**Kick-off: twin-boom camera aircraft**

Survey crews and university field groups want aerial video of coast, forest and farmland where there is no airstrip. We will build them a small electric fixed-wing aircraft: twin-boom, with a pusher propeller and a camera that can be pointed. We plan 40 a year. It sells in the middle of its market, so hours and tooling both count, but a crew must be able to trust it.

What it has to do:

- Span about 2.5 m. Take-off mass 4.5 kg, camera included.
- One hour in the air on a charge, at an average draw of 170 W. Crews already own chargers for 22.2 V lithium packs.
- Hold 15 m/s, so that it can work in a breeze.
- The camera sees from level ahead to straight down, and out to both sides, with no part of the aircraft in the picture.
- Flight and landing loads of 4 g, with a factor of 1.5 to failure.
- Land on rough grass, wet or dusty, and fly again the same day.
- Pack into an estate car: no packed piece longer than 1.3 m.
- A crew member changes the pack in two minutes, without taking the aircraft apart.
- The crew can make the propeller safe from outside while the controls stay powered.

Our shop mills, turns, saws, welds and bends metal, routs wood and foam, prints and forms plastics, paints, and assembles electronics. Foundries, moulders, extruders, spring makers, platers and laser cutters supply us within weeks. We have no laminating room and do not plan one.

Please come back with a layout, the load cases behind it, and a plain verdict on each target above.

The designer's answer:

**What the loads come to**

Mass is the hard target. I size the structure for 5.1 kg, because routed foam, plywood and formed sheet come out heavier than laminate. That is 50 N, so 4 g with the factor of 1.5 means 300 N of lift.

The wing has 0.68 m² of area. At 15 m/s it needs a lift coefficient of 50 / (138 Pa × 0.68) = 0.53, which leaves room to slow down. Each outer panel has 0.20 m² and carries 88 N, centred 355 mm from its root: 31 N·m at the joint.

For a gentle tail-first landing I put half the weight, 25 N, on one tail skid.

**Where to break a 2.5 m wing**

Two halves of 1.25 m would fit the car. But their joint would lie on the centre line, where bending reaches about 81 N·m, directly over the pod. I choose three pieces: an 834 mm centre section and two tapered panels, joined where only 31 N·m remains.

A carbon tube of 15.9 mm with a 1 mm wall joins them. Its section modulus is 164 mm³, so it sees 190 MPa. It is glued into an aluminium sleeve in the panel and slides into another in the centre section, each 150 mm long. Each sleeve is bonded to the spar through a grooved spruce bed of 137 × 20 mm, whose glue peaks at 31,000 × 69 / 4.4 million = 0.5 MPa. A steel pin stops twist, and a screwed strap holds the panel on.

**A wing without laminating**

Birch plywood skins of 0.4 mm cover a routed foam core. The foam is dense, so it is cut to cells at most 27 mm wide between 3 mm webs. The spar is a 6 mm plywood web, 34 mm tall in the centre, with a carbon strip of 6 × 1 mm above and below.

The worst section is at the pod bolts: 76 N·m over 35 mm between the strips is 2,170 N, or 360 MPa, with no help from the skins. The skins should buckle at about 5.5 g, above the 4 g limit but below the 6 g failure case. The strips then carry the bending alone; whether the buckled skins still resist twist at 6 g stays open and must be worked out before release.

Eight M5 bolts hold the pod and booms. They clamp on aluminium bushes, so the wood is not crushed.

**Tail and booms**

A flat tailplane with two fins would usually have three moving surfaces. An inverted V needs two, and it ties the booms into a triangle. The panels include 103 degrees.

The booms are bought carbon tubes, 16 mm outside and 14 mm inside, 496 mm apart. They clear the propeller disc by 97 mm. Each hangs from two milled posts 70 mm apart. The skid case gives 25 N × 0.816 m = 20 N·m at the rear post. The screw hole there leaves about 100 mm³ of section modulus, so the tube sees 200 MPa.

**Landing under a propeller**

Wheels would catch in rough grass and add mass that I don't have. The aircraft lands on its belly, with bonded wear covers and self-adhesive wear tapes, and on two sprung strip skids under the tail.

The propeller's lowest point is less than 1 mm above the belly's level, so a fixed blade would strike in a tail-low landing. Three hinged 12 × 6 inch blades fold aft when the motor brakes. A heel on each blade stops it swinging forward. The price is that the motor must be stopped before touchdown.

**Motor and pack**

At full throttle on a full pack I estimate 29 A, 9,900 rpm and 0.6 N·m. The input is 29 A × 25.2 V = 730 W, a little over the motor's 700 W, so the autopilot's throttle limit must hold the motor to 700 W while the aircraft stands still. The controller is rated at 60 A.

The pack is 22.2 V, which suits the crews' chargers, and 10 Ah, or 222 Wh. Using 80% of it at 170 W gives 1.04 hours.

**A camera that survives a belly landing**

A ball under the belly would see well and land first. I put it in the nose, with the shroud's underside at least 28 mm above the belly's level. The whole nose rolls 135 degrees each way and the ball tilts inside it. Both axes are driven directly by brushless motors, without gear play.

If each moving group balances within 5 mm, the 4 g case asks 0.15 kg × 39 m/s² × 0.005 m = 0.03 N·m in tilt and, for 0.3 kg, 0.06 N·m in roll. The motors give 0.06 and 0.1 N·m. Two 15 × 24 mm bearings carry roll, and two 6 × 13 mm bearings carry tilt.

The clear PETG dome passes no heat radiation, so a thermal camera is ruled out.

**Six control surfaces**

With a hinge coefficient of 0.4 at 15 m/s, a flap needs 138 Pa × 0.030 m² × 0.086 m × 0.4 = 0.14 N·m. The same sum gives 0.06 for an aileron and 0.02 for a ruddervator. Through their linkages the servos give 0.5, 0.4 and 0.35 N·m.

Rods of 2 mm, clevises and printed horns connect them. I expect about 0.5 degrees of play. The hinges are fabric tape.

**Processes for forty a year**

- **Pod:** two 1 mm ASA shells, vacuum formed and trimmed on the router. They split on the centre plane and have draft, and glass tape backs most of the seam. Injection tools of this length would never pay back.
- **Skeleton:** laser-cut plywood frames, keels and trays. Tabs and pegs square it before it is glued into the shells.
- **Brackets, wing seats, horns, hatch, ball and shroud:** printed PA12, because the shapes are awkward and need no tool.
- **Leading edges, tips, ailerons and ruddervators:** routed cedar.
- **Highly loaded metal:** turned or milled 6061, and laser-cut sheet.

Motors, servos, blades, camera, autopilot, radio, carbon stock, bearings and plugs are bought.

**Leads, air and safe hands**

The motor's supply runs through a plug behind a window in the port side. Pulling it stops the motor and leaves servos and autopilot alive. A safety switch sits above it. The pack's own protection board is the only main protection; there is no separate fuse. That stays open: either the board's cut-off is shown to save the leads in a short circuit, or the pack's lead gets a fuse.

Cooling air enters at a ramp in the top hatch, away from wet grass, passes the electronics and motor, and leaves at the open rear of the nacelle.

Servo leads run in channels in the foam, with plugs at each of the wing's joints. The wing's lead has a loop, so the wing lifts 200 mm before anyone unplugs it. The tail leads run inside the booms.

**Building and servicing it**

The skeleton goes into one shell and the other shell closes over it. Electronics then go in through the wing opening, and motor and turret are screwed to the end frames. The centre wing comes next, followed by booms and tail, outer panels, battery and propeller.

In the field, one screw frees the hatch. The pack is unstrapped, slid aft and lifted out by a loop. The booms are screwed to posts and tail feet, so a broken one can be replaced.

**Verdict on each target**

- **Span 2.5 m:** met, 2.50 m.
- **Mass 4.5 kg:** missed. I estimate 5.1 kg, the price of building without laminates or light foam. Light wing cores would save only part of the 0.6 kg, so can you accept 5.1 kg and what the launch hook and the stronger booms and centre wing add?
- **One hour at 170 W:** to be tested. At 170 W the pack gives 1.04 hours, which leaves only 4% to spare, and the extra mass raises the draw. Above 178 W it needs a larger pack.
- **15 m/s:** to be tested. At 9,900 rpm the propeller's pitch gives 25 m/s, but its thrust at 15 m/s must first be set against the drag.
- **Camera view:** to be tested. The line of sight is clear ahead and down, from 7 degrees up to 94 down, but that the shroud's edge stays out of the picture isn't shown. Looking straight out to the side, the wing tip stands about 20 degrees behind the line of sight, so a wide picture may catch it. The camera's widest field must be drawn against tip and shroud, and the zoom limited where either shows.
- **4 g with 1.5:** missed for a landing on one tail skid, where 4 g would take the boom to 800 MPa before the factor. The booms need a larger tube, sized with its posts and the centre wing between booms and pod for 6 × 20 = 120 N·m; tail feet and flap slots must grow to suit. Mass rises behind the wing and the pack can't move farther forward, so the balance must be checked again. To be tested for flight and belly landings, where skin buckling at 5.5 g is the weak spot.
- **Rough, wet or dusty grass:** to be tested. An unfolded blade is the main risk, so the autopilot has to brake the motor ahead of every touchdown.
- **Packed length 1.3 m:** met, with the outer panels and the centre wing taken off. The pod with folded blades and the centre wing with booms and tail are then the longest pieces, each 1.15 m.
- **Pack change in two minutes:** to be tested.
- **Propeller made safe from outside:** met, by the plug in the port side, which cuts only the motor's supply.
- **Middle price:** not costed. Hours, tooling and bought parts must be added up for 40 a year.

Launching where there is no airstrip is missed so far. A throw by hand would bring the propeller past the thrower's arm, so the pod needs a hook for a bungee ramp, fixed to the keel and sunk in the belly, where grass can't catch it. A bungee that ends slack starts with twice its mean pull. Over 6 m, leaving at 15 m/s then takes up to 2 × 15² / (2 × 6) = 38 m/s², just inside 4 g, so hook and keel must be sized for about 190 N and the factor of 1.5. The hook's place waits for the new balance. The autopilot must be set to start the motor 0.9 s after it feels the pull, which lasts just over 0.6 s, and only above 10 m/s of airspeed, so that a knock in the crew's hands doesn't start it. The ramp has to come apart into pieces of 1.3 m or less. Trials must show that the pull stays inside 4 g, that the aircraft leaves with flying speed and that the straps keep the pack from sliding aft. The model below has neither this hook nor the stronger booms and centre wing yet, and I won't release it without them.

design.py (build123d, millimetres) builds the pieces and their assembly, and ends with product, the parts list, where each made piece names the folder of its shop programs. Part 1 of 4:

FILE: design.py
"""Twin-boom pusher camera UAV: x toward the port tip, y aft from the leading edge, z up from the belly."""

import functools
import math
from collections import namedtuple

from build123d import *


GLUE = 0.1  # bond line
SKIN = 0.4
INSET = SKIN + GLUE
WALL = 1.5  # printed covers
LEAD_IN = 0.3  # chamfer of bores and shaft ends
CLEAR = {2: 2.4, 2.2: 2.4, 2.9: 3.2, 3: 3.4, 5: 5.5}  # clearance holes by screw
CORE = {2: 1.6, 2.2: 1.7, 2.9: 2.3, 3: 2.5, 5: 4.2, 8: 6.8}  # tap drills and pilots by screw

# Wing sections. Each face ends in a straight: height at the trailing edge, slope, where the straight begins, fullness.
Face2D = namedtuple("Face2D", "tail slope straight full")
WING_SECTION = {1: Face2D(-0.008, 0.161, 0.74, 1.1), -1: Face2D(-0.0116, -0.044, 0.46, 0)}
TAIL_SECTION = {1: Face2D(0.003, 0.09, 0.78, 0.9), -1: Face2D(-0.003, -0.09, 0.78, 0.9)}
NOSE_U, SPAR_U, HINGE_U, CORE_END_U = 0.03, 0.3, 0.74, 0.94  # shares of the chord

# Wing
WING_Z, CHORD, TIP_CHORD, DIHEDRAL = 135, 336, 160, 3.5
JOINT_X, JOINT_GAP, JOINT_RIB, PANEL_RIB = 417, 0.2, 4, 5
PANEL_SPAN, TIP_SPAN = 805, 25
CENTRE_X = JOINT_X - JOINT_RIB - GLUE
SPAR_Y, SPAR_WIDTH, SPAR_CAP, SPAR_SLOT, PANEL_SPAR = SPAR_U * CHORD, 6, 1, 6.4, 770
REAR_SPAR, HINGE_GAP, END_GAP = 3, 1.2, 1.5
TIP_ROWS = [(0, 0, 1), (7, 2, 0.95), (14, 7, 0.8), (20, 16, 0.55), (23.5, 28, 0.32), (TIP_SPAN, 42, 0.15)]  # span, nose set back, thickness
# The shop's foam is five times as dense as hot-wire foam, so the cores are routed to spanwise cells. Over a cell the skin buckles at 7 MPa, or 5.5 g
CELL, FOAM_WEB, FOAM_EDGE, WINDOW_R, NOTCH_WIDTH, NOTCH_DEPTH = 27, 3, 5, 5, 10, 11
OWN_BAY, FRONT_RIB_X, PANEL_RIBS = 18, 112, [152, 264, 375.5, 520, 660]  # a hardpoint or flap rod has a bay of its own
DRAIN, DRAIN_AT = 3, (282, 56)
PITOT, PITOT_X, PITOT_Y, AIR_SENSOR, AIR_SENSOR_X = (4, 2), -125, (-60, 16), (32, 20, 12), -190
CENTRE_LEAD_Y, PANEL_LEAD_Y, BOOM_LEAD_Y, BOOM_LEAD_HOLE = 160, 176, 55, 7
JOINER_D, JOINER_Z, SLEEVE_D, SLEEVE_BORE, SLEEVE_HOLE, SLEEVE_LENGTH = 15.875, 11.5, 17.462, 16, 17.6, 150  # 5/8 and 11/16 inch tubes
SLEEVE_BED, SLEEVE_BED_FLOOR = (137, 20, 7), 1.5
JOINER_Y = SPAR_Y + SPAR_WIDTH / 2 + SLEEVE_BED_FLOOR + 2 * GLUE + SLEEVE_D / 2
DOUBLER, SOCKET_RIB, SOCKET_RIB_END = (139, 24, 1.5), 4, 130
TWIST_PIN, TWIST_PIN_AT = (5, 14), (222, 4)
PANEL_PLUG, PANEL_PLUG_AT, TAIL_SOCKET = (14, 7, 10), (186, 5), (6.8, 6.8, 10)
LATCH_Y, LATCH_WIDTH, LATCH_SCREW_X, LATCH_SHEET, LATCH_BLOCK = 161, 10, (-16.4, 6.7), 0.91, (13, 14, 8)
HARDPOINT, BOLT_SEAT, BOLT_WASHER = 12, 10.5, (10, 5.3, 1)
BUSH_D, BUSH_WALL, BUSH_HOLE = 7.938, 1.2, 8.1  # 5/16 inch tube
WING_BOLT_X, WING_BOLT_Y = 35, (73, 233)
WING_PLUG, WING_PLUG_Y = (30, 10, 12), 172

# Control surfaces; angles are trailing edge up
FLAP_X, FLAP_SLOT, FLAP_SLOT_FROM, FLAP_HORN_X, FLAP_POSE, FLAP_RANGE = (62, 416), 18, 32, 189, -15, (-35, 0)
AILERON_X, AILERON_HORN_X, AILERON_POSE, AILERON_RANGE, AILERON_TRIM = 377, 408, (-6, 4), (-12, 20), 2
RUDDER_U, RUDDER_X, RUDDER_HORN_X, RUDDER_POSE, RUDDER_RANGE, RUDDER_TRIM, RUDDER_RAKE = 0.78, (17, 323), 290, (-5, 0), (-20, 20), 9, 17
BEVEL, TAPE_WIDTH, TAPE = 24, 18, 0.15
HORN_EYE, FLAP_HORN_EYE, HORN_PEGS, PEG_D, BLADE_T, EYE_D = (3, -12), (-3.5, 11), (13, 21), 3, 1.6, 1.6
CLEVIS_LENGTH, CLEVIS_THREAD, ROD_D, ROD_THREAD = 16, 6, 2, 9
Servo = namedtuple("Servo", "x y z shaft arm")  # case sizes, place of the shaft, radius of the arm
WING_SERVO, TAIL_SERVO = Servo(30, 30, 10, -8, 12), Servo(20, 23, 8, -6, 11)
SERVO_OFFSET, SERVO_LIFT, ARM_STAND, LUG, COVER, FRAME_FLANGE = -8, 0.7, 4, (7, 6, 1.5), 0.8, 3
FLAP_SERVO_Y, AILERON_SERVO_Y, TAIL_SERVO_Y = -53, -38, 69

# Booms and tail
BOOM_X, BOOM_Z, BOOM_Y, BOOM_D, BOOM_BORE = 248, 87, (59, 1009), 16, 14
POST_Y, POST_TOP, POST_T, POST_WIDTH, POST_RING, POST_BORE, POST_SLIT, POST_FLAT = (73, 143), 32, 9, 10, 24, 16.1, 1.6, 11.5
BOOM_PLATE, BUTTON_Y = (15, 86), 113
TAIL_Y, TAIL_Z, TAIL_CHORD, TAIL_SLOPE, TAIL_X, TAIL_PLUG = 899, 296, 200, 38.5, (10, 311), 4
TAIL_SPAR_D, TAIL_SPAR_Y, TAIL_LEAD_Y, TAIL_RIBS = 6, 108, 36, [132, 252]
SKID_Y, SKID_SCREWS, SKID_R, SKID_TURN, SKID_BEND, SKID_WIDTH, SKID_SHEET, SKID_LEG = 959, 36, 25, 75, 3.2, 8, 0.76, 0.8
CRUSH_SLEEVE, GUARD_SLEEVE, FOOT_INSERT_Z = (5, 3.2, 17), (5, 3.4, 15), BOOM_D / 2 + 0.3

# Pod: station, half width, keel, spine, height of the widest line, fullness above and below it
POD_ROWS = [
    (-296, 52, 29, 133, 81, 2, 2),
    (-260, 53, 28, 134, 81, 2, 2),
    (-225, 55, 13, 136, 84, 2.3, 2.2),
    (-170, 58, 4, 138, 92, 3, 2.3),
    (-90, 61, 1, 140, 102, 3.4, 2.3),
    (0, 64, 2, 143, 112, 3.9, 2.3),
    (120, 65, 4, 143, 115, 3.9, 2.3),
    (240, 60, 6, 142, 112, 3.8, 2.3),
    (330, 52, 7, 139, 108, 3.4, 2.3),
    (400, 44, 8, 134, 106, 3, 2.3),
    (440, 39, 19, 133, 108, 2.4, 2.2),
    (470, 35, 45, 153, 120, 2.1, 2),
    (495, 33, 73, 175, 140, 2, 2),
    (520, 33, 104, 182, 150, 2, 2),
    (545, 32, 119, 183, 152, 2, 2),
    (570, 29, 124, 182, 153, 2, 2),
]
POD_Y, POD_WALL, POD_GLUE, POD_DRAFT = (-260, 570), 1, 0.15, 3
POD_INSIDE, POD_OUTSIDE, POD_BOND, POD_SEAM = -POD_WALL - POD_GLUE, 0.3, 0.18, 0.16  # clearance and bond lines at the formed shell
SADDLE_GAP, SADDLE_Y = 0.3, (-1, 250)
HATCH_Y, HATCH_HALF, HATCH_R, OPENING_Y, OPENING_HALF, OPENING_R, HATCH_SCREW_Y = (-205, -8), 44, 24, (-198, -26), 39, 14, -17
INLET_Y, INLET_HALF, INLET_DEPTH, INLET_LIP, INLET_WALL = (-170, -125), 12, 8.5, 8, 1.2
BELLY_PLATE_Y, BELLY_PAD_Y, BELLY_HALF, BELLY_TAPE_Y = (20, 112), (113, 181), 27, [(-215, 19), (182, 420)]
SWITCH_Y, SWITCH_Z, SWITCH_WINDOW = 233, (92.5, 105.5), (26, 11)
SCOOP_Y, SCOOP_Z, SCOOP_HEIGHT, SCOOP_PROUD, SCOOP_WALL, SCOOP_HOLE = (503, 562), 146, 24, 8, 1, (531, 15)
SEAM_TAPE_Y, TAPE_PATCH_Y, TAPE_PATCH_ANGLES = (-284, -243), (-242.5, -213), (-32, 12)
SEAM_BAND_Y, SEAM_BAND = [(-248, 59), (258, 511)], 0.3
NOSE_FRAME_Y, FRONT_FRAME_Y, REAR_FRAME_Y, NOSE_FRAME, FRAME, FRAME_RIM = -256, 61, 252, 6, 4, 11
FORMER_Y, HEEL_FRAME_Y, KEEL_WEB, KEEL_DEPTH, KEEL_HOLE, FIREWALL = (-140, -50), 390, 3, 16, 16, 6
TAB_PLAY, PEG, PEG_Z = 0.2, 4, {73: 114, 233: 119}  # frames, trays, keels and wing seats plug together
TRAY_Z, TRAY, LONGERON_Z, LONGERON_WIDTH, SHELF_Z, SHELF_LENGTH, FRAME_WINDOW_Z = 36, 3, 102, 7, 90, 42, 106
BATTERY, BATTERY_Y, STRAP_Y, STRAP_WIDTH = (62, 160, 58), -166, (-182, -112), 20
RADIO, RADIO_Y, AUTOPILOT, AUTOPILOT_Y, DAMPER = (54, 48, 16), 28, (44, 38, 14), 90, (10, 10, 4)
ESC, ESC_Y, GNSS, GNSS_Y = (32, 52, 13), 221, (36, 36, 10), 277
BOARD, BOARD_Y, BOARD_HOLES, BOARD_LIFT = (76, 74, 1.6), 153, (33, 32), 8
BOARD_PLUGS = {"battery": (20, -28), "motor": (20, 28), "radio": (-32, -22), "turret": (-32, -13), "avionics": (-32, 0), "servos": (-32, 20)}
XT60, XT60_PITCH, XT60_GRIP, BATTERY_SOCKET_AT = (15.8, 8.2, 14), 7.2, 16, (0, -28, 116)  # XT60 body, poles and plug
LEAD_CLIP, LEAD_CLIP_Y, WING_LEAD_D = (7, 12, 9), 135, 5

# Propeller drive, measured aft from the end of the nacelle
PROP_Z, PROP_RADIUS, PROP_PITCH, PROP_POSE, BLADES = 153, 152, 152, 5, 3
MOTOR_D, MOTOR_LENGTH, MOTOR_BASE, MOTOR_SHAFT, MOTOR_HOLES, MOTOR_VENTS = 42, 48, 9, 5, 25, 23
BELL_END, BELL_PILOT, BELL_HOLES, MOTOR_LEAD_R = 5, (8, 2), 23, 19.5
MOUNT_T, MOUNT_HUB, MOUNT_ARM, MOUNT_R, MOUNT_HOLE_R, MOUNT_ANGLES = 2.28, 34, 10, 27.7, 24.2, (-20, 45, 135, 200)
ADAPTER_FLANGE, ADAPTER_D, ADAPTER_BODY, ADAPTER_STUD, LOCK_WASHER = (30, 4), 16, 11, 20, (13, 8.4, 0.8)
HUB_T, HUB_CORE, HUB_ARM, HUB_PIN_R, ROOT_WIDTH, ROOT_R, FOLD = 9, 22, 15, 32, 8, 4.5, 90
SPINNER_D, SPINNER_LENGTH, BLADE_PIN_HOLE = 24, 30, 3.1
SPINNER_BAR, SPINNER_BAR_Y, SPOT_FACE, SPOT_FACE_X = 4, 22, 6.35, 4.5
DRIVE_PIN, DRIVE_PIN_AT, DRIVE_PIN_Y, DRIVE_PIN_HOLES, FORK_DEPTH = (2, 12), (-6, 0), 3, (1.98, 2.1), 6.5  # holes in adapter and hub
BLADE_ROWS = [(38, 7, 6), (46, 12, 5), (60, 21, 3.6), (80, 26, 2.8), (105, 25, 2.2), (130, 19, 1.6), (146, 12, 1.1),
              (PROP_RADIUS, 5, 0.8)]  # radius, chord, thickness

# Turret, measured from the centre of the ball
TURRET_Y, TURRET_Z, TILT_POSE, TILT_RANGE, ROLL_RANGE, OVERRUN = -397, 81, 30, (-20, 115), 135, 5
SHROUD_R, SHROUD_END_R, SHROUD_LENGTH, SHROUD_SCREW = 49, 52, 100, (-4, -6)
WINDOW_CORNER, WINDOW_TOP, WINDOW_LOW, DOME_TILT, DOME_FROM, DOME_WALL = (-19, 1), (-52, 16), (16, -55), 32, 12.3, 0.8
BALL_R, BALL_FLAT, RECESS_D, RECESS_X, STOP_R = 41, 32, 33.6, 24.5, 21.3
CAMERA, CAMERA_Y, LENS_D, LENS_Y, CAMERA_SCREWS = (34, 34, 30), -7, 14, -38, [(-10, 7.5), (-10, -7.5)]
CHIN_WINDOW, CHIN_ANGLE = (22, 12), 36
REGISTER, REGISTER_PLAY, BALL_VENT, BALL_VENT_ANGLES, HEAT_SINK = (79, 2), 0.06, 13, (-30, 0, 30), (25, 25, 14)
TILT_BEARING, ROLL_BEARING = (6, 13, 5), (15, 24, 5)  # 686 and 6802
TILT_MOTOR = (33.5, 28, 7.4, 6)  # rotor and stator across, and their lengths
ARM_X, ARM_T, ARM_END_R, ARM_HEIGHT, ARM_SCREW_Z, ARM_LEAD, STANDOFF = 33, 3.04, 16, 26, 4, (8, 8), 10
ARM_DOWEL, ARM_DOWEL_Z, ARM_DOWEL_HOLES, INSULATOR = (2, 8), 9.5, (1.98, 2.02), 0.3  # holes in yoke and arm
STUB_PRESS, STUB_FLANGE, STUB_SEAT, STOP_PIN_HOLE, LEAD_HOLE, BUSH_BORE = 8, 12, 10, 2.98, 4, 2.4
YOKE_Y, YOKE_T, YOKE_HUB, YOKE_PILOT, YOKE_HOLES, YOKE_FINGER, YOKE_BLEND = 50, 6, 31, 12, 23, 9, 6
ROLL_STOP_R, ROLL_STOP_PIN, ROLL_STOP_HOLE = 24.7, (4, 24), 3.98
HOUSING_Y, HOUSING_D, HOUSING_WAIST, HOUSING_FLANGE, HOUSING_HOLES = (61, 101), 44, 28, 4, 36
ROLL_MOTOR, ROLL_MOTOR_Y, ROLL_BEARING_Y, ROLL_BORE, ROLL_LEAD = (40, 24, 18, 8), 62, (75, 96), 8, (-16.6, 7)
MAGNET, MAGNET_Y, MAGNET_GAP, ENCODER_D, ENCODER_HOLES, ENCODER_T = (18, 12, 6), 105, 1.5, 32, 25, 1
ROLL_WAVE, TILT_WAVE, WAVE_GAP, WAVE_FREE = (18.5, 15.2, 0.25, 3), (8.2, 6.2, 0.15, 2), 0.7, 1.1  # wave washers: outside, inside, strip, waves
COLLAR_WEB, COLLAR_BORE, COLLAR_SPIGOT, COLLAR_HOLES, CONTROLLER, CONTROLLER_HOLES, CONTROLLER_Y = 3, 22.4, 103, 88, 37, 30.5, 126

CUT, KEEP = Mode.SUBTRACT, Mode.INTERSECT
X, Y, Z = Vector(1, 0, 0), Vector(0, 1, 0), Vector(0, 0, 1)
LOW = (Align.CENTER, Align.CENTER, Align.MIN)


# ---------------------------------------------------------------- features and places

def sin(degrees):
    return math.sin(math.radians(degrees))


def cos(degrees):
    return math.cos(math.radians(degrees))


def tan(degrees):
    return math.tan(math.radians(degrees))


def steps(first, last, count):
    return [first + (last - first) * k / count for k in range(count + 1)]


def circle_of(diameter, count, start=0):
    """The centres of count holes on a pitch circle."""
    return [(diameter / 2 * cos(start + 360 * k / count), diameter / 2 * sin(start + 360 * k / count)) for k in range(count)]


def corners(x, y):
    return [(x, y), (-x, y), (-x, -y), (x, -y)]


def block(x, y, z, mode=Mode.ADD):
    """A block between the limits x, y and z."""
    add(Solid.make_box(*(abs(b - a) for a, b in (x, y, z)), Plane((min(x), min(y), min(z)))), mode=mode)


def boss(at, along, diameter, length, mode=Mode.ADD):
    add(Solid.make_cylinder(diameter / 2, length, Plane(at, z_dir=along)), mode=mode)


def hole(at, along, diameter, depth):
    boss(at, along, diameter, depth, CUT)


def lead_in(at, along, diameter):
    """Chamfers the mouth of a bore."""
    add(Solid.make_cone(diameter / 2 + LEAD_IN, diameter / 2 - LEAD_IN, 2 * LEAD_IN, Plane(at, z_dir=along)), mode=CUT)


def outline(points, radius=0, plane=Plane.XY):
    """A sketch of one polygon, with rounded corners."""
    with BuildSketch(plane) as sketch:
        Polygon(*points, align=None)
        if radius:
            fillet(sketch.vertices(), radius)
    return sketch.sketch


def rectangle(u, v):
    return [(u[0], v[0]), (u[1], v[0]), (u[1], v[1]), (u[0], v[1])]


def turn(profile, mode=Mode.ADD):
    """Revolves (diameter, z) about z."""
    revolve(outline([(d / 2, z) for d, z in profile], plane=Plane.XZ).faces(), Axis.Z, mode=mode)


def ring(outer, inner, length):
    with BuildPart() as part:
        Cylinder(outer / 2, length, align=LOW)
        Cylinder(inner / 2, length, align=LOW, mode=CUT)
    return part.part


def brick(size, radius=2):
    with BuildPart() as part:
        Box(*size, align=LOW)
        fillet(part.edges().filter_by(Axis.Z), radius)
    return part.part


def handed(part, hand):
    """The port piece (1), or its mirror image (-1)."""
    if hand > 0:
        return part
    with BuildPart() as image:
        mirror(part, about=Plane.YZ)
    return image.part


def facing(at, z_dir, x_dir=None):
    return Location(Plane(at, x_dir=x_dir, z_dir=z_dir))


def other(place, own="X"):
    """The place on the starboard side, for a piece that is symmetric or mirrored along its own axis of that name."""
    plane = Plane(place)
    origin, x_dir, z_dir = (Vector(-v.X, v.Y, v.Z) for v in (plane.origin, plane.x_dir, plane.z_dir))
    return facing(origin, -z_dir if own == "Z" else z_dir, -x_dir if own == "X" else x_dir)


def both(place, own="X"):
    return [place, other(place, own)]


def point(place, *at):
    return (place * Pos(*at)).position


def way(place, *direction):
    return point(place, *direction) - place.position


def across(y, z=0):
    """A flat piece that stands across the aircraft: its x to port, its y up, its z forward."""
    return facing((0, y, z), -Y, X)


def lengthwise(x):
    """A flat piece that stands along the aircraft: its x aft, its y up, its z to port."""
    return facing((x, 0, 0), X, Y)


# ---------------------------------------------------------------- lifting surfaces

class Panel(namedtuple("Panel", "section root tip span")):
    """A straight or tapered lifting surface along x, whose spar line stands square to its root."""

    def chord(self, x):
        return self.root + (self.tip - self.root) * x / self.span

    def y(self, x, u):
        return SPAR_U * self.root + (u - SPAR_U) * self.chord(x)

    def u(self, x, y):
        return SPAR_U + (y - SPAR_U * self.root) / self.chord(x)

    def ordinate(self, side, u):
        face = self.section[side]
        r = min(math.sqrt(max(u, 0) / face.straight), 1)
        return face.tail + face.slope * (1 - u) - (face.tail + face.slope) * (1 - r) ** 2 * (1 + face.full * r)

    def slope(self, side, u):
        return (self.ordinate(side, u + 1e-6) - self.ordinate(side, u - 1e-6)) / 2e-6

    def at(self, side, x, u, inset=0):
        """A point of the upper (1) or lower (-1) face, or so far inside it."""
        normal = Vector(0, -self.slope(side, u), 1).normalized() * side
        return Vector(x, self.y(x, u), self.chord(x) * self.ordinate(side, u)) - normal * inset

    def z(self, side, x, y, inset=0):
        u = self.u(x, y)
        return self.chord(x) * self.ordinate(side, u) - side * inset * math.hypot(1, self.slope(side, u))

    def edge(self, side, x, u0, u1, inset=0):
        return Edge.make_spline([self.at(side, x, r * r, inset) for r in steps(math.sqrt(u0), math.sqrt(u1), 20)], parameters=steps(0, 1, 20))

    def profile(self, x, u0, u1, inset=0):
        """The section between two shares of the chord."""
        return between(self.edge(1, x, u0, u1, inset), self.edge(-1, x, u0, u1, inset))

    def nose(self, x, u1):
        """The section from the leading edge to a share of the chord."""
        shares = [(side, r * r) for side, run in ((1, steps(math.sqrt(u1), 0, 20)), (-1, steps(0, math.sqrt(u1), 20)[1:])) for r in run]
        edge = Edge.make_spline([self.at(side, x, u) for side, u in shares], parameters=steps(0, 1, 40))
        return Face(Wire([edge, Edge.make_line(edge @ 1, edge @ 0)]))

    def skin(self, side, x, u1):
        return between(self.edge(side, x, NOSE_U, u1), self.edge(side, x, NOSE_U, u1, SKIN))

    def rib(self, x, y0, y1, inset=INSET):
        """The flat outline of what stands inside the skins between two stations."""
        return between(*(Edge.make_spline([(y, self.z(side, x, y, inset)) for y in steps(y0, y1, 6)]) for side in (1, -1)))

    def hinge(self, x, u):
        """A hinge line in the lower face: x along it, y aft in that face."""
        along = self.at(-1, x + 1, u) - self.at(-1, x, u)
        return facing(self.at(-1, x, u), along.cross(self.at(-1, x, 1) - self.at(-1, x, u)), along)


def between(first, second):
    """The face between two open curves."""
    return Face(Wire([first, Edge.make_line(first @ 1, second @ 1), second, Edge.make_line(second @ 0, first @ 0)]))


CENTRE = Panel(WING_SECTION, CHORD, CHORD, JOINT_X)
OUTER = Panel(WING_SECTION, CHORD, TIP_CHORD, PANEL_SPAN)
TAIL = Panel(TAIL_SECTION, TAIL_CHORD, TAIL_CHORD, TAIL_X[1])

WING = Pos(0, 0, WING_Z)
PANEL = WING * Pos(JOINT_X + PANEL_RIB, 0, 0) * Rot(0, -DIHEDRAL, 0)
FIN = Pos(0, TAIL_Y, TAIL_Z) * Rot(0, TAIL_SLOPE, 0)
BOOM = Pos(BOOM_X, 0, BOOM_Z)
TURRET = Pos(0, TURRET_Y, TURRET_Z)
BALL = TURRET * Rot(TILT_POSE, 0, 0)
NACELLE = facing((0, POD_Y[1], PROP_Z), Y, X)
PROP = NACELLE * Rot(0, 0, PROP_POSE)

CENTRE_END = HINGE_U * CHORD - HINGE_GAP / 2
TAIL_END = RUDDER_U * TAIL_CHORD - HINGE_GAP / 2
SPAR_FACES = (SPAR_Y - SPAR_WIDTH / 2 - GLUE, SPAR_Y + SPAR_WIDTH / 2 + GLUE)


def aileron_cut(x):
    """The station at which the outer panel ends ahead of the aileron."""
    return OUTER.y(x, HINGE_U) - HINGE_GAP / 2


# ---------------------------------------------------------------- servo linkages

class Linkage(namedtuple("Linkage", "hinge mount servo arm_at eye")):
    """Servo arm, pushrod and horn as a four-bar in the plane x = 0 of the hinge. mount: the servo frame's face; arm_at: the arm's angle at neutral."""

    def shaft(self):
        return point(self.mount, arm_plane(self.servo), self.servo.shaft, SERVO_LIFT + self.servo.z / 2)

    def length(self):
        tip = self.shaft() + Vector(0, cos(self.arm_at), sin(self.arm_at)) * self.servo.arm
        return round((Vector(0, *self.eye) - tip).length)

    def places(self, angle):
        """Where surface, arm and rod stand at a deflection."""
        shaft, eye, arm, rod = self.shaft(), point(Rot(angle, 0, 0), 0, *self.eye), self.servo.arm, self.length()
        reach = eye - shaft
        spread = math.degrees(math.acos((arm**2 + reach.length**2 - rod**2) / (2 * arm * reach.length)))
        arm_place = Pos(shaft) * Rot(math.degrees(math.atan2(reach.Z, reach.Y)) + math.copysign(spread, self.arm_at), 0, 0)
        tip = point(arm_place, 0, arm, 0)
        rod_place = Pos(tip) * Rot(math.degrees(math.atan2(eye.Z - tip.Z, eye.Y - tip.Y)), 0, 0)
        return [self.hinge * place for place in (Rot(angle, 0, 0), arm_place, rod_place)]


def arm_plane(servo):
    return SERVO_OFFSET + servo.x / 2 + ARM_STAND


def cover_screws(servo):
    return corners(servo.x / 2 + 6, servo.y / 2 + 7)


def lug_screws(servo):
    return [(SERVO_OFFSET, side * (servo.y + LUG[1]) / 2) for side in (1, -1)]


def cover_size(servo, more=0):
    return servo.x + 20 + 2 * more, servo.y + 24 + 2 * more


def cover_window(servo, place):
    """The sketch of the skin's opening for a servo cover."""
    with BuildSketch(Plane(place)) as sketch:
        RectangleRounded(*cover_size(servo, 0.3), 5.3)
    return sketch.sketch


FLAP_HINGE, AILERON_HINGE, RUDDER_HINGE = CENTRE.hinge(FLAP_HORN_X, HINGE_U), OUTER.hinge(AILERON_HORN_X, HINGE_U), TAIL.hinge(RUDDER_HORN_X, RUDDER_U)
FLAP_MOUNT = Pos(-arm_plane(WING_SERVO), FLAP_SERVO_Y, INSET)
AILERON_MOUNT = Pos(-arm_plane(WING_SERVO), AILERON_SERVO_Y, INSET)
TAIL_SERVO_Z = max(TAIL.z(-1, 0, TAIL_SERVO_Y + side * cover_size(TAIL_SERVO, FRAME_FLANGE)[1] / 2, INSET) for side in (1, -1))
RUDDER_MOUNT = RUDDER_HINGE.inverse() * Pos(RUDDER_HORN_X - arm_plane(TAIL_SERVO), TAIL_SERVO_Y, TAIL_SERVO_Z)
FLAP_LINK = Linkage(WING * FLAP_HINGE, FLAP_MOUNT, WING_SERVO, 100, FLAP_HORN_EYE)
AILERON_LINK = Linkage(PANEL * AILERON_HINGE, AILERON_MOUNT, WING_SERVO, -90, HORN_EYE)
RUDDER_LINK = Linkage(FIN * RUDDER_HINGE, RUDDER_MOUNT, TAIL_SERVO, -95, HORN_EYE)


# ---------------------------------------------------------------- pod surface

@functools.cache
def pod_row(y):
    """The row at any station, on curves that pass through the given rows and never overshoot them."""
    rates = [[(v - u) / (b[0] - a[0]) for u, v in zip(a, b)] for a, b in zip(POD_ROWS, POD_ROWS[1:])]
    slopes = [rates[0], *([2 * p * q / (p + q) if p * q > 0 else 0 for p, q in zip(a, b)] for a, b in zip(rates, rates[1:])), rates[-1]]
    k = min(max(sum(row[0] <= y for row in POD_ROWS) - 1, 0), len(rates) - 1)
    h = POD_ROWS[k + 1][0] - POD_ROWS[k][0]
    t = (y - POD_ROWS[k][0]) / h
    return [(1 + 2 * t) * (1 - t) ** 2 * a + t * (1 - t) ** 2 * h * p + t * t * (3 - 2 * t) * b + t * t * (t - 1) * h * q
            for a, b, p, q in zip(POD_ROWS[k], POD_ROWS[k + 1], slopes[k], slopes[k + 1])]


def pod_point(y, angle, offset=0):
    """A point of the pod at an angle round it (-90 the keel, 0 the port side, 90 the spine), or so far outside it."""
    if offset:
        normal = (pod_point(y + 1, angle) - pod_point(y - 1, angle)).cross(pod_point(y, angle + 0.1) - pod_point(y, angle - 0.1)).normalized()
        return pod_point(y, angle) + Vector(normal.X, 0, normal.Z) * offset / (1 - normal.Y**2)
    _, half, keel, spine, widest, above, below = pod_row(y)
    height, power = (spine - widest, above) if sin(angle) > 0 else (widest - keel, below)
    radius = (abs(cos(angle) / half) ** power + abs(sin(angle) / height) ** power) ** (-1 / power)
    lean = tan(POD_DRAFT) * min(power - 2, 1) * abs(radius * cos(angle)) / height
    return Vector(radius * cos(angle), y, widest + radius * sin(angle) * (1 - lean))


def pod_half_width(y, z, offset=POD_INSIDE):
    low, high = -90, 90
    for _ in range(20):
        low, high = ((low + high) / 2, high) if pod_point(y, (low + high) / 2, offset).Z < z else (low, (low + high) / 2)
    return pod_point(y, low, offset).X


def pod_stations(y0, y1):
    return steps(y0, y1, max(round((y1 - y0) / 10), 4))


def pod_edge(y, angles, offset):
    count = max(round((angles[1] - angles[0]) / 7.5), 8)
    return Edge.make_spline([pod_point(y, angle, offset) for angle in steps(*angles, count)], parameters=steps(0, 1, count))


def pod_section(y, offset):
    return Face(Wire([Edge.make_spline([pod_point(y, angle, offset) for angle in steps(-90, 270, 48)[:-1]], periodic=True, parameters=steps(0, 1, 48))]))


def pod_layer(y, angles, inner, outer):
    """Sections of a layer that lies on the pod between two offsets."""
    return [between(pod_edge(station, angles, outer), pod_edge(station, angles, inner)) for station in pod_stations(*y)]


def pod_body(y, offset):
    """Sections of all that lies inside an offset of the pod."""
    return [pod_section(station, offset) for station in pod_stations(*y)]


def wing_underside(y0, y1, gap, top):
    """The sketch, seen from the side, of the wing's lower face and all above it."""
    with BuildSketch(Plane.YZ) as sketch:
        with BuildLine():
            shares = steps(math.sqrt(max(y0, 2)), math.sqrt(y1), 12)
            face = Spline(*[(r * r, WING_Z + CENTRE.z(-1, 0, r * r) - gap) for r in shares])
            start = [(y0, (face @ 0).Y)] if y0 < 2 else []
            Polyline(face @ 1, (y1, top), (y0, top), *start, face @ 0)
        make_face()
    return sketch.sketch


# ---------------------------------------------------------------- centre wing

Core = namedtuple("Core", "panel plan windows notches")  # outline, through windows, and channels (x limits, y limits, top) in the lower face


def bays(ribs, ends):
    """The spans between foam ribs, in a core that a rib closes at each end."""
    return list(zip([ends[0] + FOAM_WEB, *(x + FOAM_WEB / 2 for x in ribs)], [*(x - FOAM_WEB / 2 for x in ribs), ends[1] - FOAM_WEB]))


def centre_ribs(own_bays, *plain):
    """Ribs on both sides of the wing: a pair round each of own_bays, and the plain ones."""
    ribs = [*plain, *(x + side * OWN_BAY / 2 for x in own_bays for side in (1, -1))]
    return sorted(hand * x for x in ribs for hand in (1, -1))


def holds(bay, *spans):
    return any(bay[0] < hand * x < bay[1] for x in spans for hand in (1, -1))


def cells(bay, front, back):
    """The windows that divide a bay evenly. front, back: the stations of its edges, at each end of the bay."""
    count = math.ceil((back[0] - front[0] + FOAM_WEB) / (CELL + FOAM_WEB))
    inner, outer = (steps(a, b + FOAM_WEB, count) for a, b in zip(front, back))
    return [[(bay[0], inner[k]), (bay[1], outer[k]), (bay[1], outer[k + 1] - FOAM_WEB), (bay[0], inner[k + 1] - FOAM_WEB)] for k in range(count)]


def even_cells(bay, front, back):
    return cells(bay, (front, front), (back, back))


def channel(panel, span, y):
    """A way for the servo leads along the span."""
    return span, (y - NOTCH_WIDTH / 2, y + NOTCH_WIDTH / 2), panel.z(-1, 0, y) + NOTCH_DEPTH


def servo_notch(link, hinge, top):
    """Room for a servo and its frame; the webs above it stay on the upper skin."""
    frame = [point(hinge * link.mount, x, y, 0) for x, y in corners(*(size / 2 + 2 for size in cover_size(link.servo, FRAME_FLANGE)))]
    return *((min(values), max(values)) for values in list(zip(*frame))[:2]), top


def on_both_sides(*notches):
    return [(sorted(hand * end for end in x), y, top) for x, y, top in notches for hand in (1, -1)]


CENTRE_SPAN = (-CENTRE_X, CENTRE_X)
FRONT_RIBS, REAR_RIBS = centre_ribs((WING_BOLT_X, BOOM_X), FRONT_RIB_X), centre_ribs((WING_BOLT_X, FLAP_HORN_X, BOOM_X))
PLUG_NOTCH = ((LATCH_Y - 11, PANEL_PLUG_AT[0] + 10), PANEL_PLUG_AT[1] + 5)  # round latch block and panel plug: y limits, top


def centre_front_core():
    front, back = NOSE_U * CHORD + GLUE, SPAR_FACES[0]
    windows = []
    for bay in bays(FRONT_RIBS, CENTRE_SPAN):
        windows += [rectangle(bay, (front + FOAM_EDGE, back + 20))] if holds(bay, WING_BOLT_X, BOOM_X) else even_cells(bay, front + FOAM_EDGE, back - FOAM_WEB)
    to_spar = ((-NOTCH_WIDTH - 2, NOTCH_WIDTH + 2), (BOOM_LEAD_Y - 8, back + 10), 4)
    to_pitot = ((PITOT_X - NOTCH_WIDTH, PITOT_X + NOTCH_WIDTH), (front - 10, BOOM_LEAD_Y), 3)
    return Core(CENTRE, rectangle(CENTRE_SPAN, (front, back)), windows, [channel(CENTRE, (-BOOM_X, BOOM_X), BOOM_LEAD_Y), to_spar, to_pitot])


def centre_rear_core():
    front, back = SPAR_FACES[1], CENTRE_END - REAR_SPAR - GLUE
    windows, lead = [], CENTRE_LEAD_Y - NOTCH_WIDTH / 2 - 1  # the leads run along a cell, so that every web stands on both skins
    row = lambda bay, start: even_cells(bay, start + FOAM_WEB, lead - FOAM_WEB) + even_cells(bay, lead, back - FOAM_EDGE)
    for bay in bays(REAR_RIBS, CENTRE_SPAN):
        if holds(bay, WING_BOLT_X, FLAP_HORN_X):
            windows.append(rectangle(bay, (front + FOAM_EDGE, back + 20)))
        elif holds(bay, BOOM_X):
            windows.append(rectangle(bay, (front - 20, back - 2 * FOAM_EDGE)))
        elif holds(bay, JOINT_X - SLEEVE_LENGTH):
            joiner = sorted((min(bay, key=abs), math.copysign(JOINT_X + 20, bay[0])))
            windows += [rectangle(joiner, (front - 20, SOCKET_RIB_END + 1)), *row(bay, SOCKET_RIB_END + 1)]
        else:
            windows += row(bay, front)
    socket = [((-52, 52), (WING_PLUG_Y - 17, WING_PLUG_Y + 14), 13), ((-NOTCH_WIDTH - 2, NOTCH_WIDTH + 2), (front - 10, WING_PLUG_Y), 13)]
    pin = ((CENTRE_X - 12, CENTRE_X + 10), (TWIST_PIN_AT[0] - 6, TWIST_PIN_AT[0] + 6), TWIST_PIN_AT[1] + 4)
    sides = on_both_sides(servo_notch(FLAP_LINK, FLAP_HINGE, 5), ((CENTRE_X - 50, CENTRE_X + 10), *PLUG_NOTCH), pin)
    return Core(CENTRE, rectangle(CENTRE_SPAN, (front, back)), windows, [channel(CENTRE, (-JOINT_X - 5, JOINT_X + 5), CENTRE_LEAD_Y), *socket, *sides])


def rounded_windows(core):
    """Each window with the radius of its corners."""
    return [(window, min(WINDOW_R, min(math.dist(a, b) for a, b in zip(window, window[1:])) / 2 - 0.01)) for window in core.windows]


def notch_radius(x, y):
    return min(WINDOW_R, (x[1] - x[0]) / 2 - 0.1, (y[1] - y[0]) / 2 - 0.1)


def make_core(core, hand=1):
    ends = min(x for x, _ in core.plan), max(x for x, _ in core.plan)
    last = max(core.panel.u(x, y) for x, y in core.plan) + 0.005
    with BuildPart() as part:
        loft([core.panel.profile(x, NOSE_U - 0.01, last, INSET) for x in (ends[0] - 1, ends[1] + 1)], ruled=True)
        extrude(outline(core.plan), amount=50, both=True, mode=KEEP)
        for window, radius in rounded_windows(core):
            extrude(outline(window, radius), amount=50, both=True, mode=CUT)
        for x, y, top in core.notches:
            extrude(outline(rectangle(x, y), notch_radius(x, y), Plane.XY.offset(top)), amount=50, dir=-Z, mode=CUT)
    return handed(part.part, hand)


def make_centre_front_core():
    return make_core(centre_front_core())


def make_centre_rear_core():
    return make_core(centre_rear_core())


WING_BOLTS = [(hand * WING_BOLT_X, y) for y in WING_BOLT_Y for hand in (1, -1)]
POST_BOLTS = [(hand * BOOM_X, y) for y in POST_Y for hand in (1, -1)]
LATCH, LATCH_BEND = WING * CENTRE.hinge(point(PANEL, *OUTER.at(-1, 0, LATCH_Y / CHORD)).X, LATCH_Y / CHORD), DIHEDRAL + 0.5
LATCH_SIDES = [LATCH * Pos(LATCH_SCREW_X[0], 0, 0), LATCH * Rot(0, -LATCH_BEND, 0) * Pos(LATCH_SCREW_X[1], 0, 0)]
LATCH_HOLE = 4.5  # clears the mouth of an insert
CENTRE_TOP_HOLES = [(x, y, BOLT_SEAT) for x, y in WING_BOLTS + POST_BOLTS]
CENTRE_BOTTOM_HOLES = [(x, y, BUSH_HOLE + 0.3) for x, y in WING_BOLTS + POST_BOLTS]
CENTRE_BOTTOM_HOLES += [(hand * x, y, d) for hand in (1, -1)
                        for x, y, d in ((BOOM_X, BOOM_LEAD_Y, BOOM_LEAD_HOLE), (LATCH_SIDES[0].position.X, LATCH_Y, LATCH_HOLE), (*DRAIN_AT, DRAIN))]
PANEL_HOLES = [(*list((PANEL.inverse() * LATCH_SIDES[1]).position)[:2], LATCH_HOLE)]


def pierce(holes):
    """Upright holes (x, y, diameter) through a skin."""
    with BuildSketch(mode=Mode.PRIVATE) as sketch:
        for x, y, diameter in holes:
            with Locations((x, y)):
                Circle(diameter / 2)
    extrude(sketch.sketch, amount=40, both=True, mode=CUT)


def make_centre_top_skin():
    with BuildPart() as part:
        extrude(CENTRE.skin(1, -CENTRE_X, CENTRE_END / CHORD), amount=2 * CENTRE_X, dir=X)
        pierce(CENTRE_TOP_HOLES)
    return part.part


def make_centre_bottom_skin():
    with BuildPart() as part:
        loft([CENTRE.skin(-1, x, CENTRE_END / CHORD) for x in (-CENTRE_X, CENTRE_X)], ruled=True)
        pierce(CENTRE_BOTTOM_HOLES)
        for place in both(FLAP_HINGE * FLAP_MOUNT):
            extrude(cover_window(WING_SERVO, place), amount=3, both=True, mode=CUT)
        plug = rectangle((-WING_PLUG[0] / 2 - 0.2, WING_PLUG[0] / 2 + 0.2), (WING_PLUG_Y - WING_PLUG[1] / 2 - 0.2, WING_PLUG_Y + WING_PLUG[1] / 2 + 0.2))
        extrude(outline(plug, 2), amount=50, both=True, mode=CUT)
    return part.part


def make_centre_leading_edge():
    with BuildPart() as part:
        extrude(CENTRE.nose(-CENTRE_X, NOSE_U), amount=2 * CENTRE_X, dir=X)
        hole((PITOT_X, -1, 0), Y, PITOT[0] + GLUE, PITOT_Y[1])
    return part.part


def spar_heights(panel, x):
    """Foot and top of the spar web between its caps."""
    return [side * min(side * panel.z(side, x, y, INSET + SPAR_CAP + GLUE) for y in SPAR_FACES) for side in (-1, 1)]


def make_spar_web(panel, span, openings):
    (foot0, top0), (foot1, top1) = (spar_heights(panel, x) for x in span)
    with BuildPart() as part:
        with BuildSketch():
            Polygon((span[0], foot0), (span[1], foot1), (span[1], top1), (span[0], top0), align=None)
            for x in openings:
                foot, top = spar_heights(panel, x)
                with Locations((x, (foot + top) / 2)):
                    SlotOverall(44, round(top - foot - 11), mode=CUT)
        extrude(amount=SPAR_WIDTH / 2, both=True)
    return part.part


def make_centre_spar():
    return make_spar_web(CENTRE, (-CENTRE_X, CENTRE_X), [0, *(hand * x for hand in (1, -1) for x in (86, 140, 194))])


def make_spar_cap(length):
    with BuildPart() as part:
        Box(length, SPAR_WIDTH, SPAR_CAP)
    return part.part


def cap_places(panel, span):
    places = []
    for k, side in enumerate((-1, 1)):
        a, b = (Vector(x, SPAR_Y, spar_heights(panel, x)[k] + side * (GLUE + SPAR_CAP / 2)) for x in span)
        places.append(facing((a + b) / 2, (b - a).cross(Y), b - a))
    return places


def make_rear_spar(panel, span, station, notches=()):
    """Closes the section ahead of a hinge."""
    heights = [[side * min(side * panel.z(side, x, station(x) - d, INSET) for d in (0, REAR_SPAR)) for side in (-1, 1)] for x in span]
    with BuildPart() as part:
        with BuildSketch():
            Polygon((span[0], heights[0][0]), (span[1], heights[1][0]), (span[1], heights[1][1]), (span[0], heights[0][1]), align=None)
            for x in notches:
                with Locations((x, heights[0][0] + 4.2)):
                    Rectangle(18, 20, align=(Align.CENTER, Align.MIN), mode=CUT)
        extrude(amount=REAR_SPAR / 2, both=True)
    return part.part


def make_flap_hinge_spar():
    return make_rear_spar(CENTRE, (-CENTRE_X, CENTRE_X), lambda x: CENTRE_END, (FLAP_HORN_X, -FLAP_HORN_X))


def bolt_seat(y):
    """The height at which a bolt's head sits on its washer, sunk in the upper face. Both bolts of a boom sit level."""
    return round(min(CENTRE.z(1, 0, station) for station in (y, POST_Y[0])) - 3.5, 1)


def bush_top(y):
    return bolt_seat(y) - BOLT_WASHER[2]


def bush_length(y, foot=None):
    """From the washer down to a boom post, or else to the wing seat."""
    foot = foot or WING_Z + max(CENTRE.z(-1, 0, y + side * BUSH_D / 2) for side in (1, -1))
    return math.floor(10 * (WING_Z + bush_top(y) - foot) + 1e-6) / 10


BUSH_LENGTHS = {"Post bush": bush_length(POST_Y[0], BOOM_Z + POST_TOP), "Front wing bush": bush_length(WING_BOLT_Y[0]), "Rear wing bush": bush_length(WING_BOLT_Y[1])}


def make_bush(name):
    """Bonded in a hardpoint, it takes the bolt's clamp off the wood."""
    return ring(BUSH_D, BUSH_D - 2 * BUSH_WALL, BUSH_LENGTHS[name])


def make_post_bush():
    return make_bush("Post bush")


def make_front_wing_bush():
    return make_bush("Front wing bush")


def make_rear_wing_bush():
    return make_bush("Rear wing bush")


def make_hardpoint(y0, y1, bolt, lightening=None):
    """Carries a bolt between the skins."""
    with BuildPart() as part:
        with BuildSketch():
            add(CENTRE.rib(0, y0, y1))
            with Locations((bolt, bush_top(bolt))):
                Rectangle(BOLT_SEAT, 10, align=(Align.CENTER, Align.MIN), mode=CUT)
            if lightening:
                with Locations((lightening, 5)):
                    Circle(10, mode=CUT)
        extrude(amount=HARDPOINT / 2, both=True)
        hole((bolt, 40, 0), -Y, BUSH_HOLE, 80)
    return part.part


def make_front_hardpoint():
    return make_hardpoint(POST_Y[0] - 11, SPAR_FACES[0], POST_Y[0])


def make_boom_hardpoint():
    return make_hardpoint(SPAR_FACES[1], POST_Y[1] + 11, POST_Y[1], 122)


def make_rear_hardpoint():
    return make_hardpoint(WING_BOLT_Y[1] - 12, CENTRE_END - REAR_SPAR - GLUE, WING_BOLT_Y[1])


def joint_holes(sleeve, pin):
    """The sketch of a joint rib's openings: joiner sleeve, plug, anti-twist pin and lightening."""
    with BuildSketch() as sketch:
        with Locations((JOINER_Y, JOINER_Z)):
            Circle(sleeve / 2)
        with Locations(TWIST_PIN_AT):
            Circle(pin / 2)
        with Locations(PANEL_PLUG_AT):
            RectangleRounded(PANEL_PLUG[0] + 0.2, PANEL_PLUG[1] + 0.2, 2.1)
        with Locations((60, 4)):
            SlotOverall(56, 17)
    return sketch.sketch


def make_centre_joint_rib():
    with BuildPart() as part:
        with BuildSketch():
            add(Plane.YZ.to_local_coords(CENTRE.nose(0, CENTRE_END / CHORD)))
            add(joint_holes(SLEEVE_HOLE, TWIST_PIN[0] + 0.2), mode=CUT)
        extrude(amount=JOINT_RIB / 2, both=True)
    return part.part


def make_socket_rib(panel, x, height):
    """Holds the inner end of a joiner sleeve against the spar."""
    with BuildPart() as part:
        with BuildSketch():
            add(panel.rib(x, SPAR_FACES[1], SOCKET_RIB_END - 5))
            with Locations((JOINER_Y, height)):
                Circle(SLEEVE_HOLE / 2 + 0.1, mode=CUT)
                Rectangle(SLEEVE_D, 8, align=(Align.MAX, Align.CENTER), mode=CUT)
            with Locations((SOCKET_RIB_END - 5, height)):
                Rectangle(5, 20, align=(Align.MIN, Align.CENTER))
        extrude(amount=SOCKET_RIB / 2, both=True)
    return part.part


SOCKET_X = DOUBLER[0] + GLUE + SOCKET_RIB / 2  # from the end of the skins
PANEL_SOCKET_Z = (JOINER_Z - SOCKET_X * sin(DIHEDRAL)) / cos(DIHEDRAL)


def make_centre_socket_rib():
    return make_socket_rib(CENTRE, 0, JOINER_Z)


def make_panel_socket_rib():
    return make_socket_rib(OUTER, SOCKET_X + SOCKET_RIB / 2, PANEL_SOCKET_Z)


def make_spar_doubler():
    """Boxes the sleeve in against the spar."""
    with BuildPart() as part:
        Box(*DOUBLER)
    return part.part


SLEEVE_BED_AXIS = JOINER_Y - SPAR_FACES[1]


def make_sleeve_bed():
    """Bonds most of the length of a joiner sleeve to the spar web."""
    with BuildPart() as part:
        Box(*SLEEVE_BED, align=LOW)
        hole((-SLEEVE_LENGTH / 2, 0, SLEEVE_BED_AXIS), X, SLEEVE_D + 2 * GLUE, SLEEVE_LENGTH)
    return part.part


def make_pitot_tube():
    """Its mouth is z = 0; the static holes and both hose stems are left out."""
    return ring(*PITOT, PITOT_Y[1] - PITOT_Y[0])


def make_joiner_sleeve():
    return ring(SLEEVE_D, SLEEVE_BORE, SLEEVE_LENGTH)


def make_latch_block():
    """Glued behind a joint rib, it takes the insert of a latch screw."""
    with BuildPart() as part:
        Box(*LATCH_BLOCK, align=LOW)
        hole((0, 0, 0), Z, 4, LATCH_BLOCK[2])
    return part.part


def make_panel_latch():
    """A strap across the joint, bent to the dihedral."""
    with BuildPart() as part:
        for side in (LATCH.inverse() * place for place in LATCH_SIDES):
            reach = side.position.length
            with BuildSketch(Plane(side)):
                Circle(LATCH_WIDTH / 2)
                with Locations((-math.copysign(reach / 2, side.position.X), 0)):
                    Rectangle(reach + 0.1, LATCH_WIDTH)
                Circle(CLEAR[3] / 2, mode=CUT)
            extrude(amount=-LATCH_SHEET)
    return part.part


# ---------------------------------------------------------------- outer panels

PANEL_X = (GLUE, PANEL_SPAN)


def panel_core():
    x0, x1 = PANEL_X
    front = lambda x: OUTER.y(x, NOSE_U) + GLUE
    spar = lambda x: aileron_cut(x) - REAR_SPAR - GLUE
    plan = [(x0, front(x0)), (x1, front(x1)), (x1, spar(x1)), (AILERON_X, spar(AILERON_X)), (AILERON_X, OUTER.y(AILERON_X, CORE_END_U)),
            (x0, OUTER.y(x0, CORE_END_U))]
    slot = (SPAR_Y - SPAR_SLOT / 2, SPAR_Y + SPAR_SLOT / 2)
    windows = [rectangle((-20, PANEL_SPAR + 4), slot), rectangle((-20, PANEL_RIBS[0] - FOAM_WEB / 2), (slot[0], SOCKET_RIB_END + 1))]
    for bay in bays(PANEL_RIBS, (x0, x1 - FOAM_EDGE)):
        start = SOCKET_RIB_END + 1 if bay[1] < PANEL_RIBS[0] else slot[1]
        behind = [(OUTER.y(x, CORE_END_U) if bay[1] < AILERON_X else spar(x)) - FOAM_EDGE for x in bay]
        windows += cells(bay, [front(x) + FOAM_EDGE for x in bay], [slot[0] - FOAM_WEB] * 2) + cells(bay, [start + FOAM_WEB] * 2, behind)
    span, (ahead, _), top = servo_notch(AILERON_LINK, AILERON_HINGE, 7)
    servo = span, (ahead, aileron_cut(AILERON_X) + 1), top  # on to the seat of the hinge spar
    return Core(OUTER, plan, windows, [channel(OUTER, (0, AILERON_X), PANEL_LEAD_Y), ((-10, 50), *PLUG_NOTCH), servo])


def make_panel_core(hand=1):
    return make_core(panel_core(), hand)


def make_panel_skin(side, hand=1):
    with BuildPart() as part:
        loft([OUTER.skin(side, x, 1) for x in PANEL_X], ruled=True)
        x0, x1 = AILERON_X, PANEL_SPAN + 5
        extrude(outline([(x0, aileron_cut(x0)), (x1, aileron_cut(x1)), (x1, CHORD), (x0, CHORD)]), amount=50, both=True, mode=CUT)
        if side < 0:
            extrude(cover_window(WING_SERVO, AILERON_HINGE * AILERON_MOUNT), amount=3, both=True, mode=CUT)
            pierce(PANEL_HOLES)
    return handed(part.part, hand)


NOSE_SWEEP = math.degrees(math.atan((OUTER.y(PANEL_SPAN, NOSE_U) - OUTER.y(0, NOSE_U)) / PANEL_SPAN))

def make_panel_leading_edge(hand=1):
    along = Vector(cos(NOSE_SWEEP), sin(NOSE_SWEEP), 0)
    with BuildPart() as part:
        loft([OUTER.nose(x, NOSE_U) for x in (-5, PANEL_SPAN + 5)], ruled=True)
        split(bisect_by=Plane(OUTER.at(1, PANEL_X[0], NOSE_U), z_dir=along))
        split(bisect_by=Plane(OUTER.at(1, PANEL_X[1], 0), z_dir=-along))
    return handed(part.part, hand)


def make_panel_spar():
    return make_spar_web(OUTER, (GLUE, PANEL_SPAR), steps(190, 622, 8))


AILERON_SWEEP = math.degrees(math.atan((aileron_cut(0) - aileron_cut(PANEL_SPAN)) / PANEL_SPAN))
AILERON_SPAR_X = (AILERON_X + 0.5, PANEL_SPAN - 2.5)
AILERON_SPAR = Pos(AILERON_X, aileron_cut(AILERON_X) - REAR_SPAR / 2, 0) * Rot(0, 0, -AILERON_SWEEP) * Pos(-AILERON_X, 0, 0) * across(0)


def make_aileron_hinge_spar():
    return make_rear_spar(OUTER, AILERON_SPAR_X, aileron_cut)


def make_panel_root_rib(hand=1):
    """Tapered in thickness, it gives the panel its dihedral. Its joint face is x = 0."""
    with BuildPart() as part:
        extrude(OUTER.nose(0, 1), amount=2 * PANEL_RIB, dir=X)
        split(bisect_by=Plane((PANEL_RIB - JOINT_GAP, 0, 0), z_dir=(cos(DIHEDRAL), 0, sin(DIHEDRAL))), keep=Keep.BOTTOM)
        extrude(Plane.YZ * joint_holes(SLEEVE_HOLE, TWIST_PIN[0] + 0.1), amount=20, both=True, mode=CUT)
    return handed(part.part, hand)


def tip_section(span, set_back, thickness):
    """A section of the tip block: shorter and thinner than the panel's, about the same mean line."""
    front, back = OUTER.y(PANEL_SPAN, 0) + set_back, OUTER.y(PANEL_SPAN + span, 1)
    points = []
    for side, run in ((1, steps(1, 0, 20)), (-1, steps(0, 1, 20)[1:])):
        for u in (r * r for r in run):
            y = front + u * (back - front)
            mean = sum(OUTER.z(face, PANEL_SPAN, y) for face in (1, -1)) / 2
            half = (OUTER.ordinate(1, u) - OUTER.ordinate(-1, u)) / 2 * (back - front) * thickness + 0.2 * u
            points.append((span, y, mean + side * half))
    edge = Edge.make_spline(points, parameters=steps(0, 1, 40))
    return Face(Wire([edge, Edge.make_line(edge @ 1, edge @ 0)]))


def make_tip_block(hand=1):
    with BuildPart() as part:
        loft([tip_section(*row) for row in TIP_ROWS])
    return handed(part.part, hand)


# ---------------------------------------------------------------- control surfaces

def upper_plane(panel, hinge, x, trim=0):
    """The straight part of the upper face, seen from a hinge; it falls more steeply to a trailing edge that is trimmed."""
    a, b, c = (point(hinge.inverse(), *panel.at(1, span, u)) for span, u in ((x, 0.8), (x + 10, 0.8), (x, 1)))
    return Plane(a, z_dir=(b - a).cross(c - Y * trim - a))


def surface_plan(panel, hinge, span, trim, rake=0):
    """The outline of a control surface in its lower face; a rake draws its outer rear corner in."""
    back = [point(hinge.inverse(), *panel.at(-1, x, 1)) - Y * trim for x in (span[0], span[1] - rake)]
    front = [point(hinge.inverse(), *panel.at(-1, x, panel.u(hinge.position.X, hinge.position.Y))) for x in span]
    return [(front[0].X, HINGE_GAP / 2), (front[1].X, HINGE_GAP / 2), (back[1].X, back[1].Y), (back[0].X, back[0].Y)]


BEVEL_PLANE = Plane((0, HINGE_GAP / 2, 1), z_dir=(0, -cos(BEVEL), sin(BEVEL)))
Surface = namedtuple("Surface", "plan top")
AILERON = Surface(surface_plan(OUTER, AILERON_HINGE, (AILERON_X + END_GAP, PANEL_SPAN - END_GAP), AILERON_TRIM), upper_plane(OUTER, AILERON_HINGE, AILERON_X))
RUDDER = Surface(surface_plan(TAIL, RUDDER_HINGE, RUDDER_X, RUDDER_TRIM, RUDDER_RAKE), upper_plane(TAIL, RUDDER_HINGE, 0, RUDDER_TRIM))


def make_surface(surface, hand):
    with BuildPart() as part:
        extrude(outline(surface.plan), amount=20, dir=Z)
        split(bisect_by=surface.top, keep=Keep.BOTTOM)
        split(bisect_by=BEVEL_PLANE, keep=Keep.BOTTOM)
        for y in HORN_PEGS:
            hole((0, y, 0), Z, PEG_D + 0.1, 20)
    return handed(part.part, hand)


def make_aileron(hand=1):
    return make_surface(AILERON, hand)


def make_ruddervator(hand=1):
    return make_surface(RUDDER, hand)


# A flap is a symmetric wedge, so that both sides share its pieces.
WEDGE = (math.degrees(math.atan(WING_SECTION[1].slope)) - math.degrees(math.atan(WING_SECTION[-1].slope))) / 2
FLAP_LENGTH, FLAP_EDGE, FLAP_CORE_END, FLAP_PEG_X = 86, 0.5, 72, 4.5
FLAP_HALF = FLAP_EDGE + FLAP_LENGTH * tan(WEDGE)
FLAP_SPAN = (FLAP_X[0] - FLAP_HORN_X, FLAP_X[1] - FLAP_HORN_X)
FLAP_AXIS = Pos(0, HINGE_GAP / 2, 0) * Rot(-WEDGE, 0, 0) * Pos(0, 0, FLAP_HALF)
FLAP_SKINS = [FLAP_AXIS * Pos(0, 0, side * FLAP_HALF) * Rot(-side * WEDGE, 0, 0) * Pos(0, 0, -side * SKIN / 2) for side in (1, -1)]


def flap_slot():
    """The sketch of the slot that clears the boom."""
    with BuildSketch() as sketch:
        with Locations((BOOM_X - FLAP_HORN_X, FLAP_SLOT_FROM + FLAP_LENGTH / 2)):
            SlotOverall(FLAP_LENGTH, FLAP_SLOT, rotation=90)
    return sketch.sketch


def flap_inside(y):
    return FLAP_HALF - y * tan(WEDGE) - INSET


def make_flap_skin():
    with BuildPart() as part:
        block(FLAP_SPAN, (0, FLAP_LENGTH), (-SKIN / 2, SKIN / 2))
        extrude(flap_slot(), amount=1, both=True, mode=CUT)
    return part.part


FLAP_CORE = Pos(0, 0, -flap_inside(0)) * Rot(WEDGE, 0, 0)
FLAP_CORE_TOP = Plane(FLAP_CORE.inverse() * Pos(0, 0, flap_inside(0)) * Rot(-WEDGE, 0, 0))


def make_flap_core():
    with BuildPart() as part:
        block(FLAP_SPAN, (REAR_SPAR + 2, FLAP_CORE_END), (0, 2 * FLAP_HALF))
        split(bisect_by=FLAP_CORE_TOP, keep=Keep.BOTTOM)
        extrude(flap_slot(), amount=30, both=True, mode=CUT)
    return part.part


def make_flap_spar():
    with BuildPart() as part:
        block(FLAP_SPAN, (-flap_inside(REAR_SPAR), flap_inside(REAR_SPAR)), (-REAR_SPAR / 2, REAR_SPAR / 2))
        for x in (FLAP_PEG_X, -FLAP_PEG_X):
            hole((x, 0, -REAR_SPAR), Z, PEG_D + 0.2, 2 * REAR_SPAR)
    return part.part


def make_hinge_tape(span, angle):
    """Fabric tape under the hinge line, bent as the surface stands."""
    half, bend = TAPE_WIDTH / 2, lambda z: (-z * tan(angle / 2), z)
    turned = lambda z: (half * cos(angle) - z * sin(angle), half * sin(angle) + z * cos(angle))
    near, far = -0.05, -0.05 - TAPE
    with BuildPart() as part:
        section = [(-half, near), (-half, far), *([bend(far)] if angle else []), turned(far), turned(near), *([bend(near)] if angle else [])]
        extrude(outline(section, plane=Plane.YZ.offset(-span / 2)), amount=span, dir=X)
    return part.part


def make_control_horn():
    with BuildPart() as part:
        block((-3.5, 3.5), (HORN_PEGS[0] - 3, HORN_PEGS[1] + 3), (-1.2, 0))
        with BuildSketch(Plane.YZ):
            Polygon((HORN_PEGS[0] - 3, -1), (HORN_EYE[0] - 1.6, HORN_EYE[1] + 2), (HORN_EYE[0] + 1.4, HORN_EYE[1] - 2.2), (HORN_PEGS[1] + 2, -1), align=None)
            with Locations(HORN_EYE):
                Circle(2.7)
                Circle(EYE_D / 2, mode=CUT)
        extrude(amount=BLADE_T / 2, both=True)
        for y in HORN_PEGS:
            boss((0, y, 0), Z, PEG_D, 4)
    return part.part


def make_flap_horn():
    """On the flap's front face, inside the wing."""
    eye = point(FLAP_AXIS.inverse(), 0, *FLAP_HORN_EYE)
    with BuildPart() as part:
        block((-7.5, 7.5), (-1.2, 0), (-3, 3))
        with BuildSketch(Plane.YZ):
            Polygon((0, -3), (0, 3), (eye.Y, eye.Z + 2.4), (eye.Y, eye.Z - 2.4), align=None)
            with Locations((eye.Y, eye.Z)):
                Circle(2.5)
                Circle(EYE_D / 2, mode=CUT)
        extrude(amount=BLADE_T / 2, both=True)
        for x in (FLAP_PEG_X, -FLAP_PEG_X):
            boss((x, 0, 0), Y, PEG_D, REAR_SPAR)
    return part.part
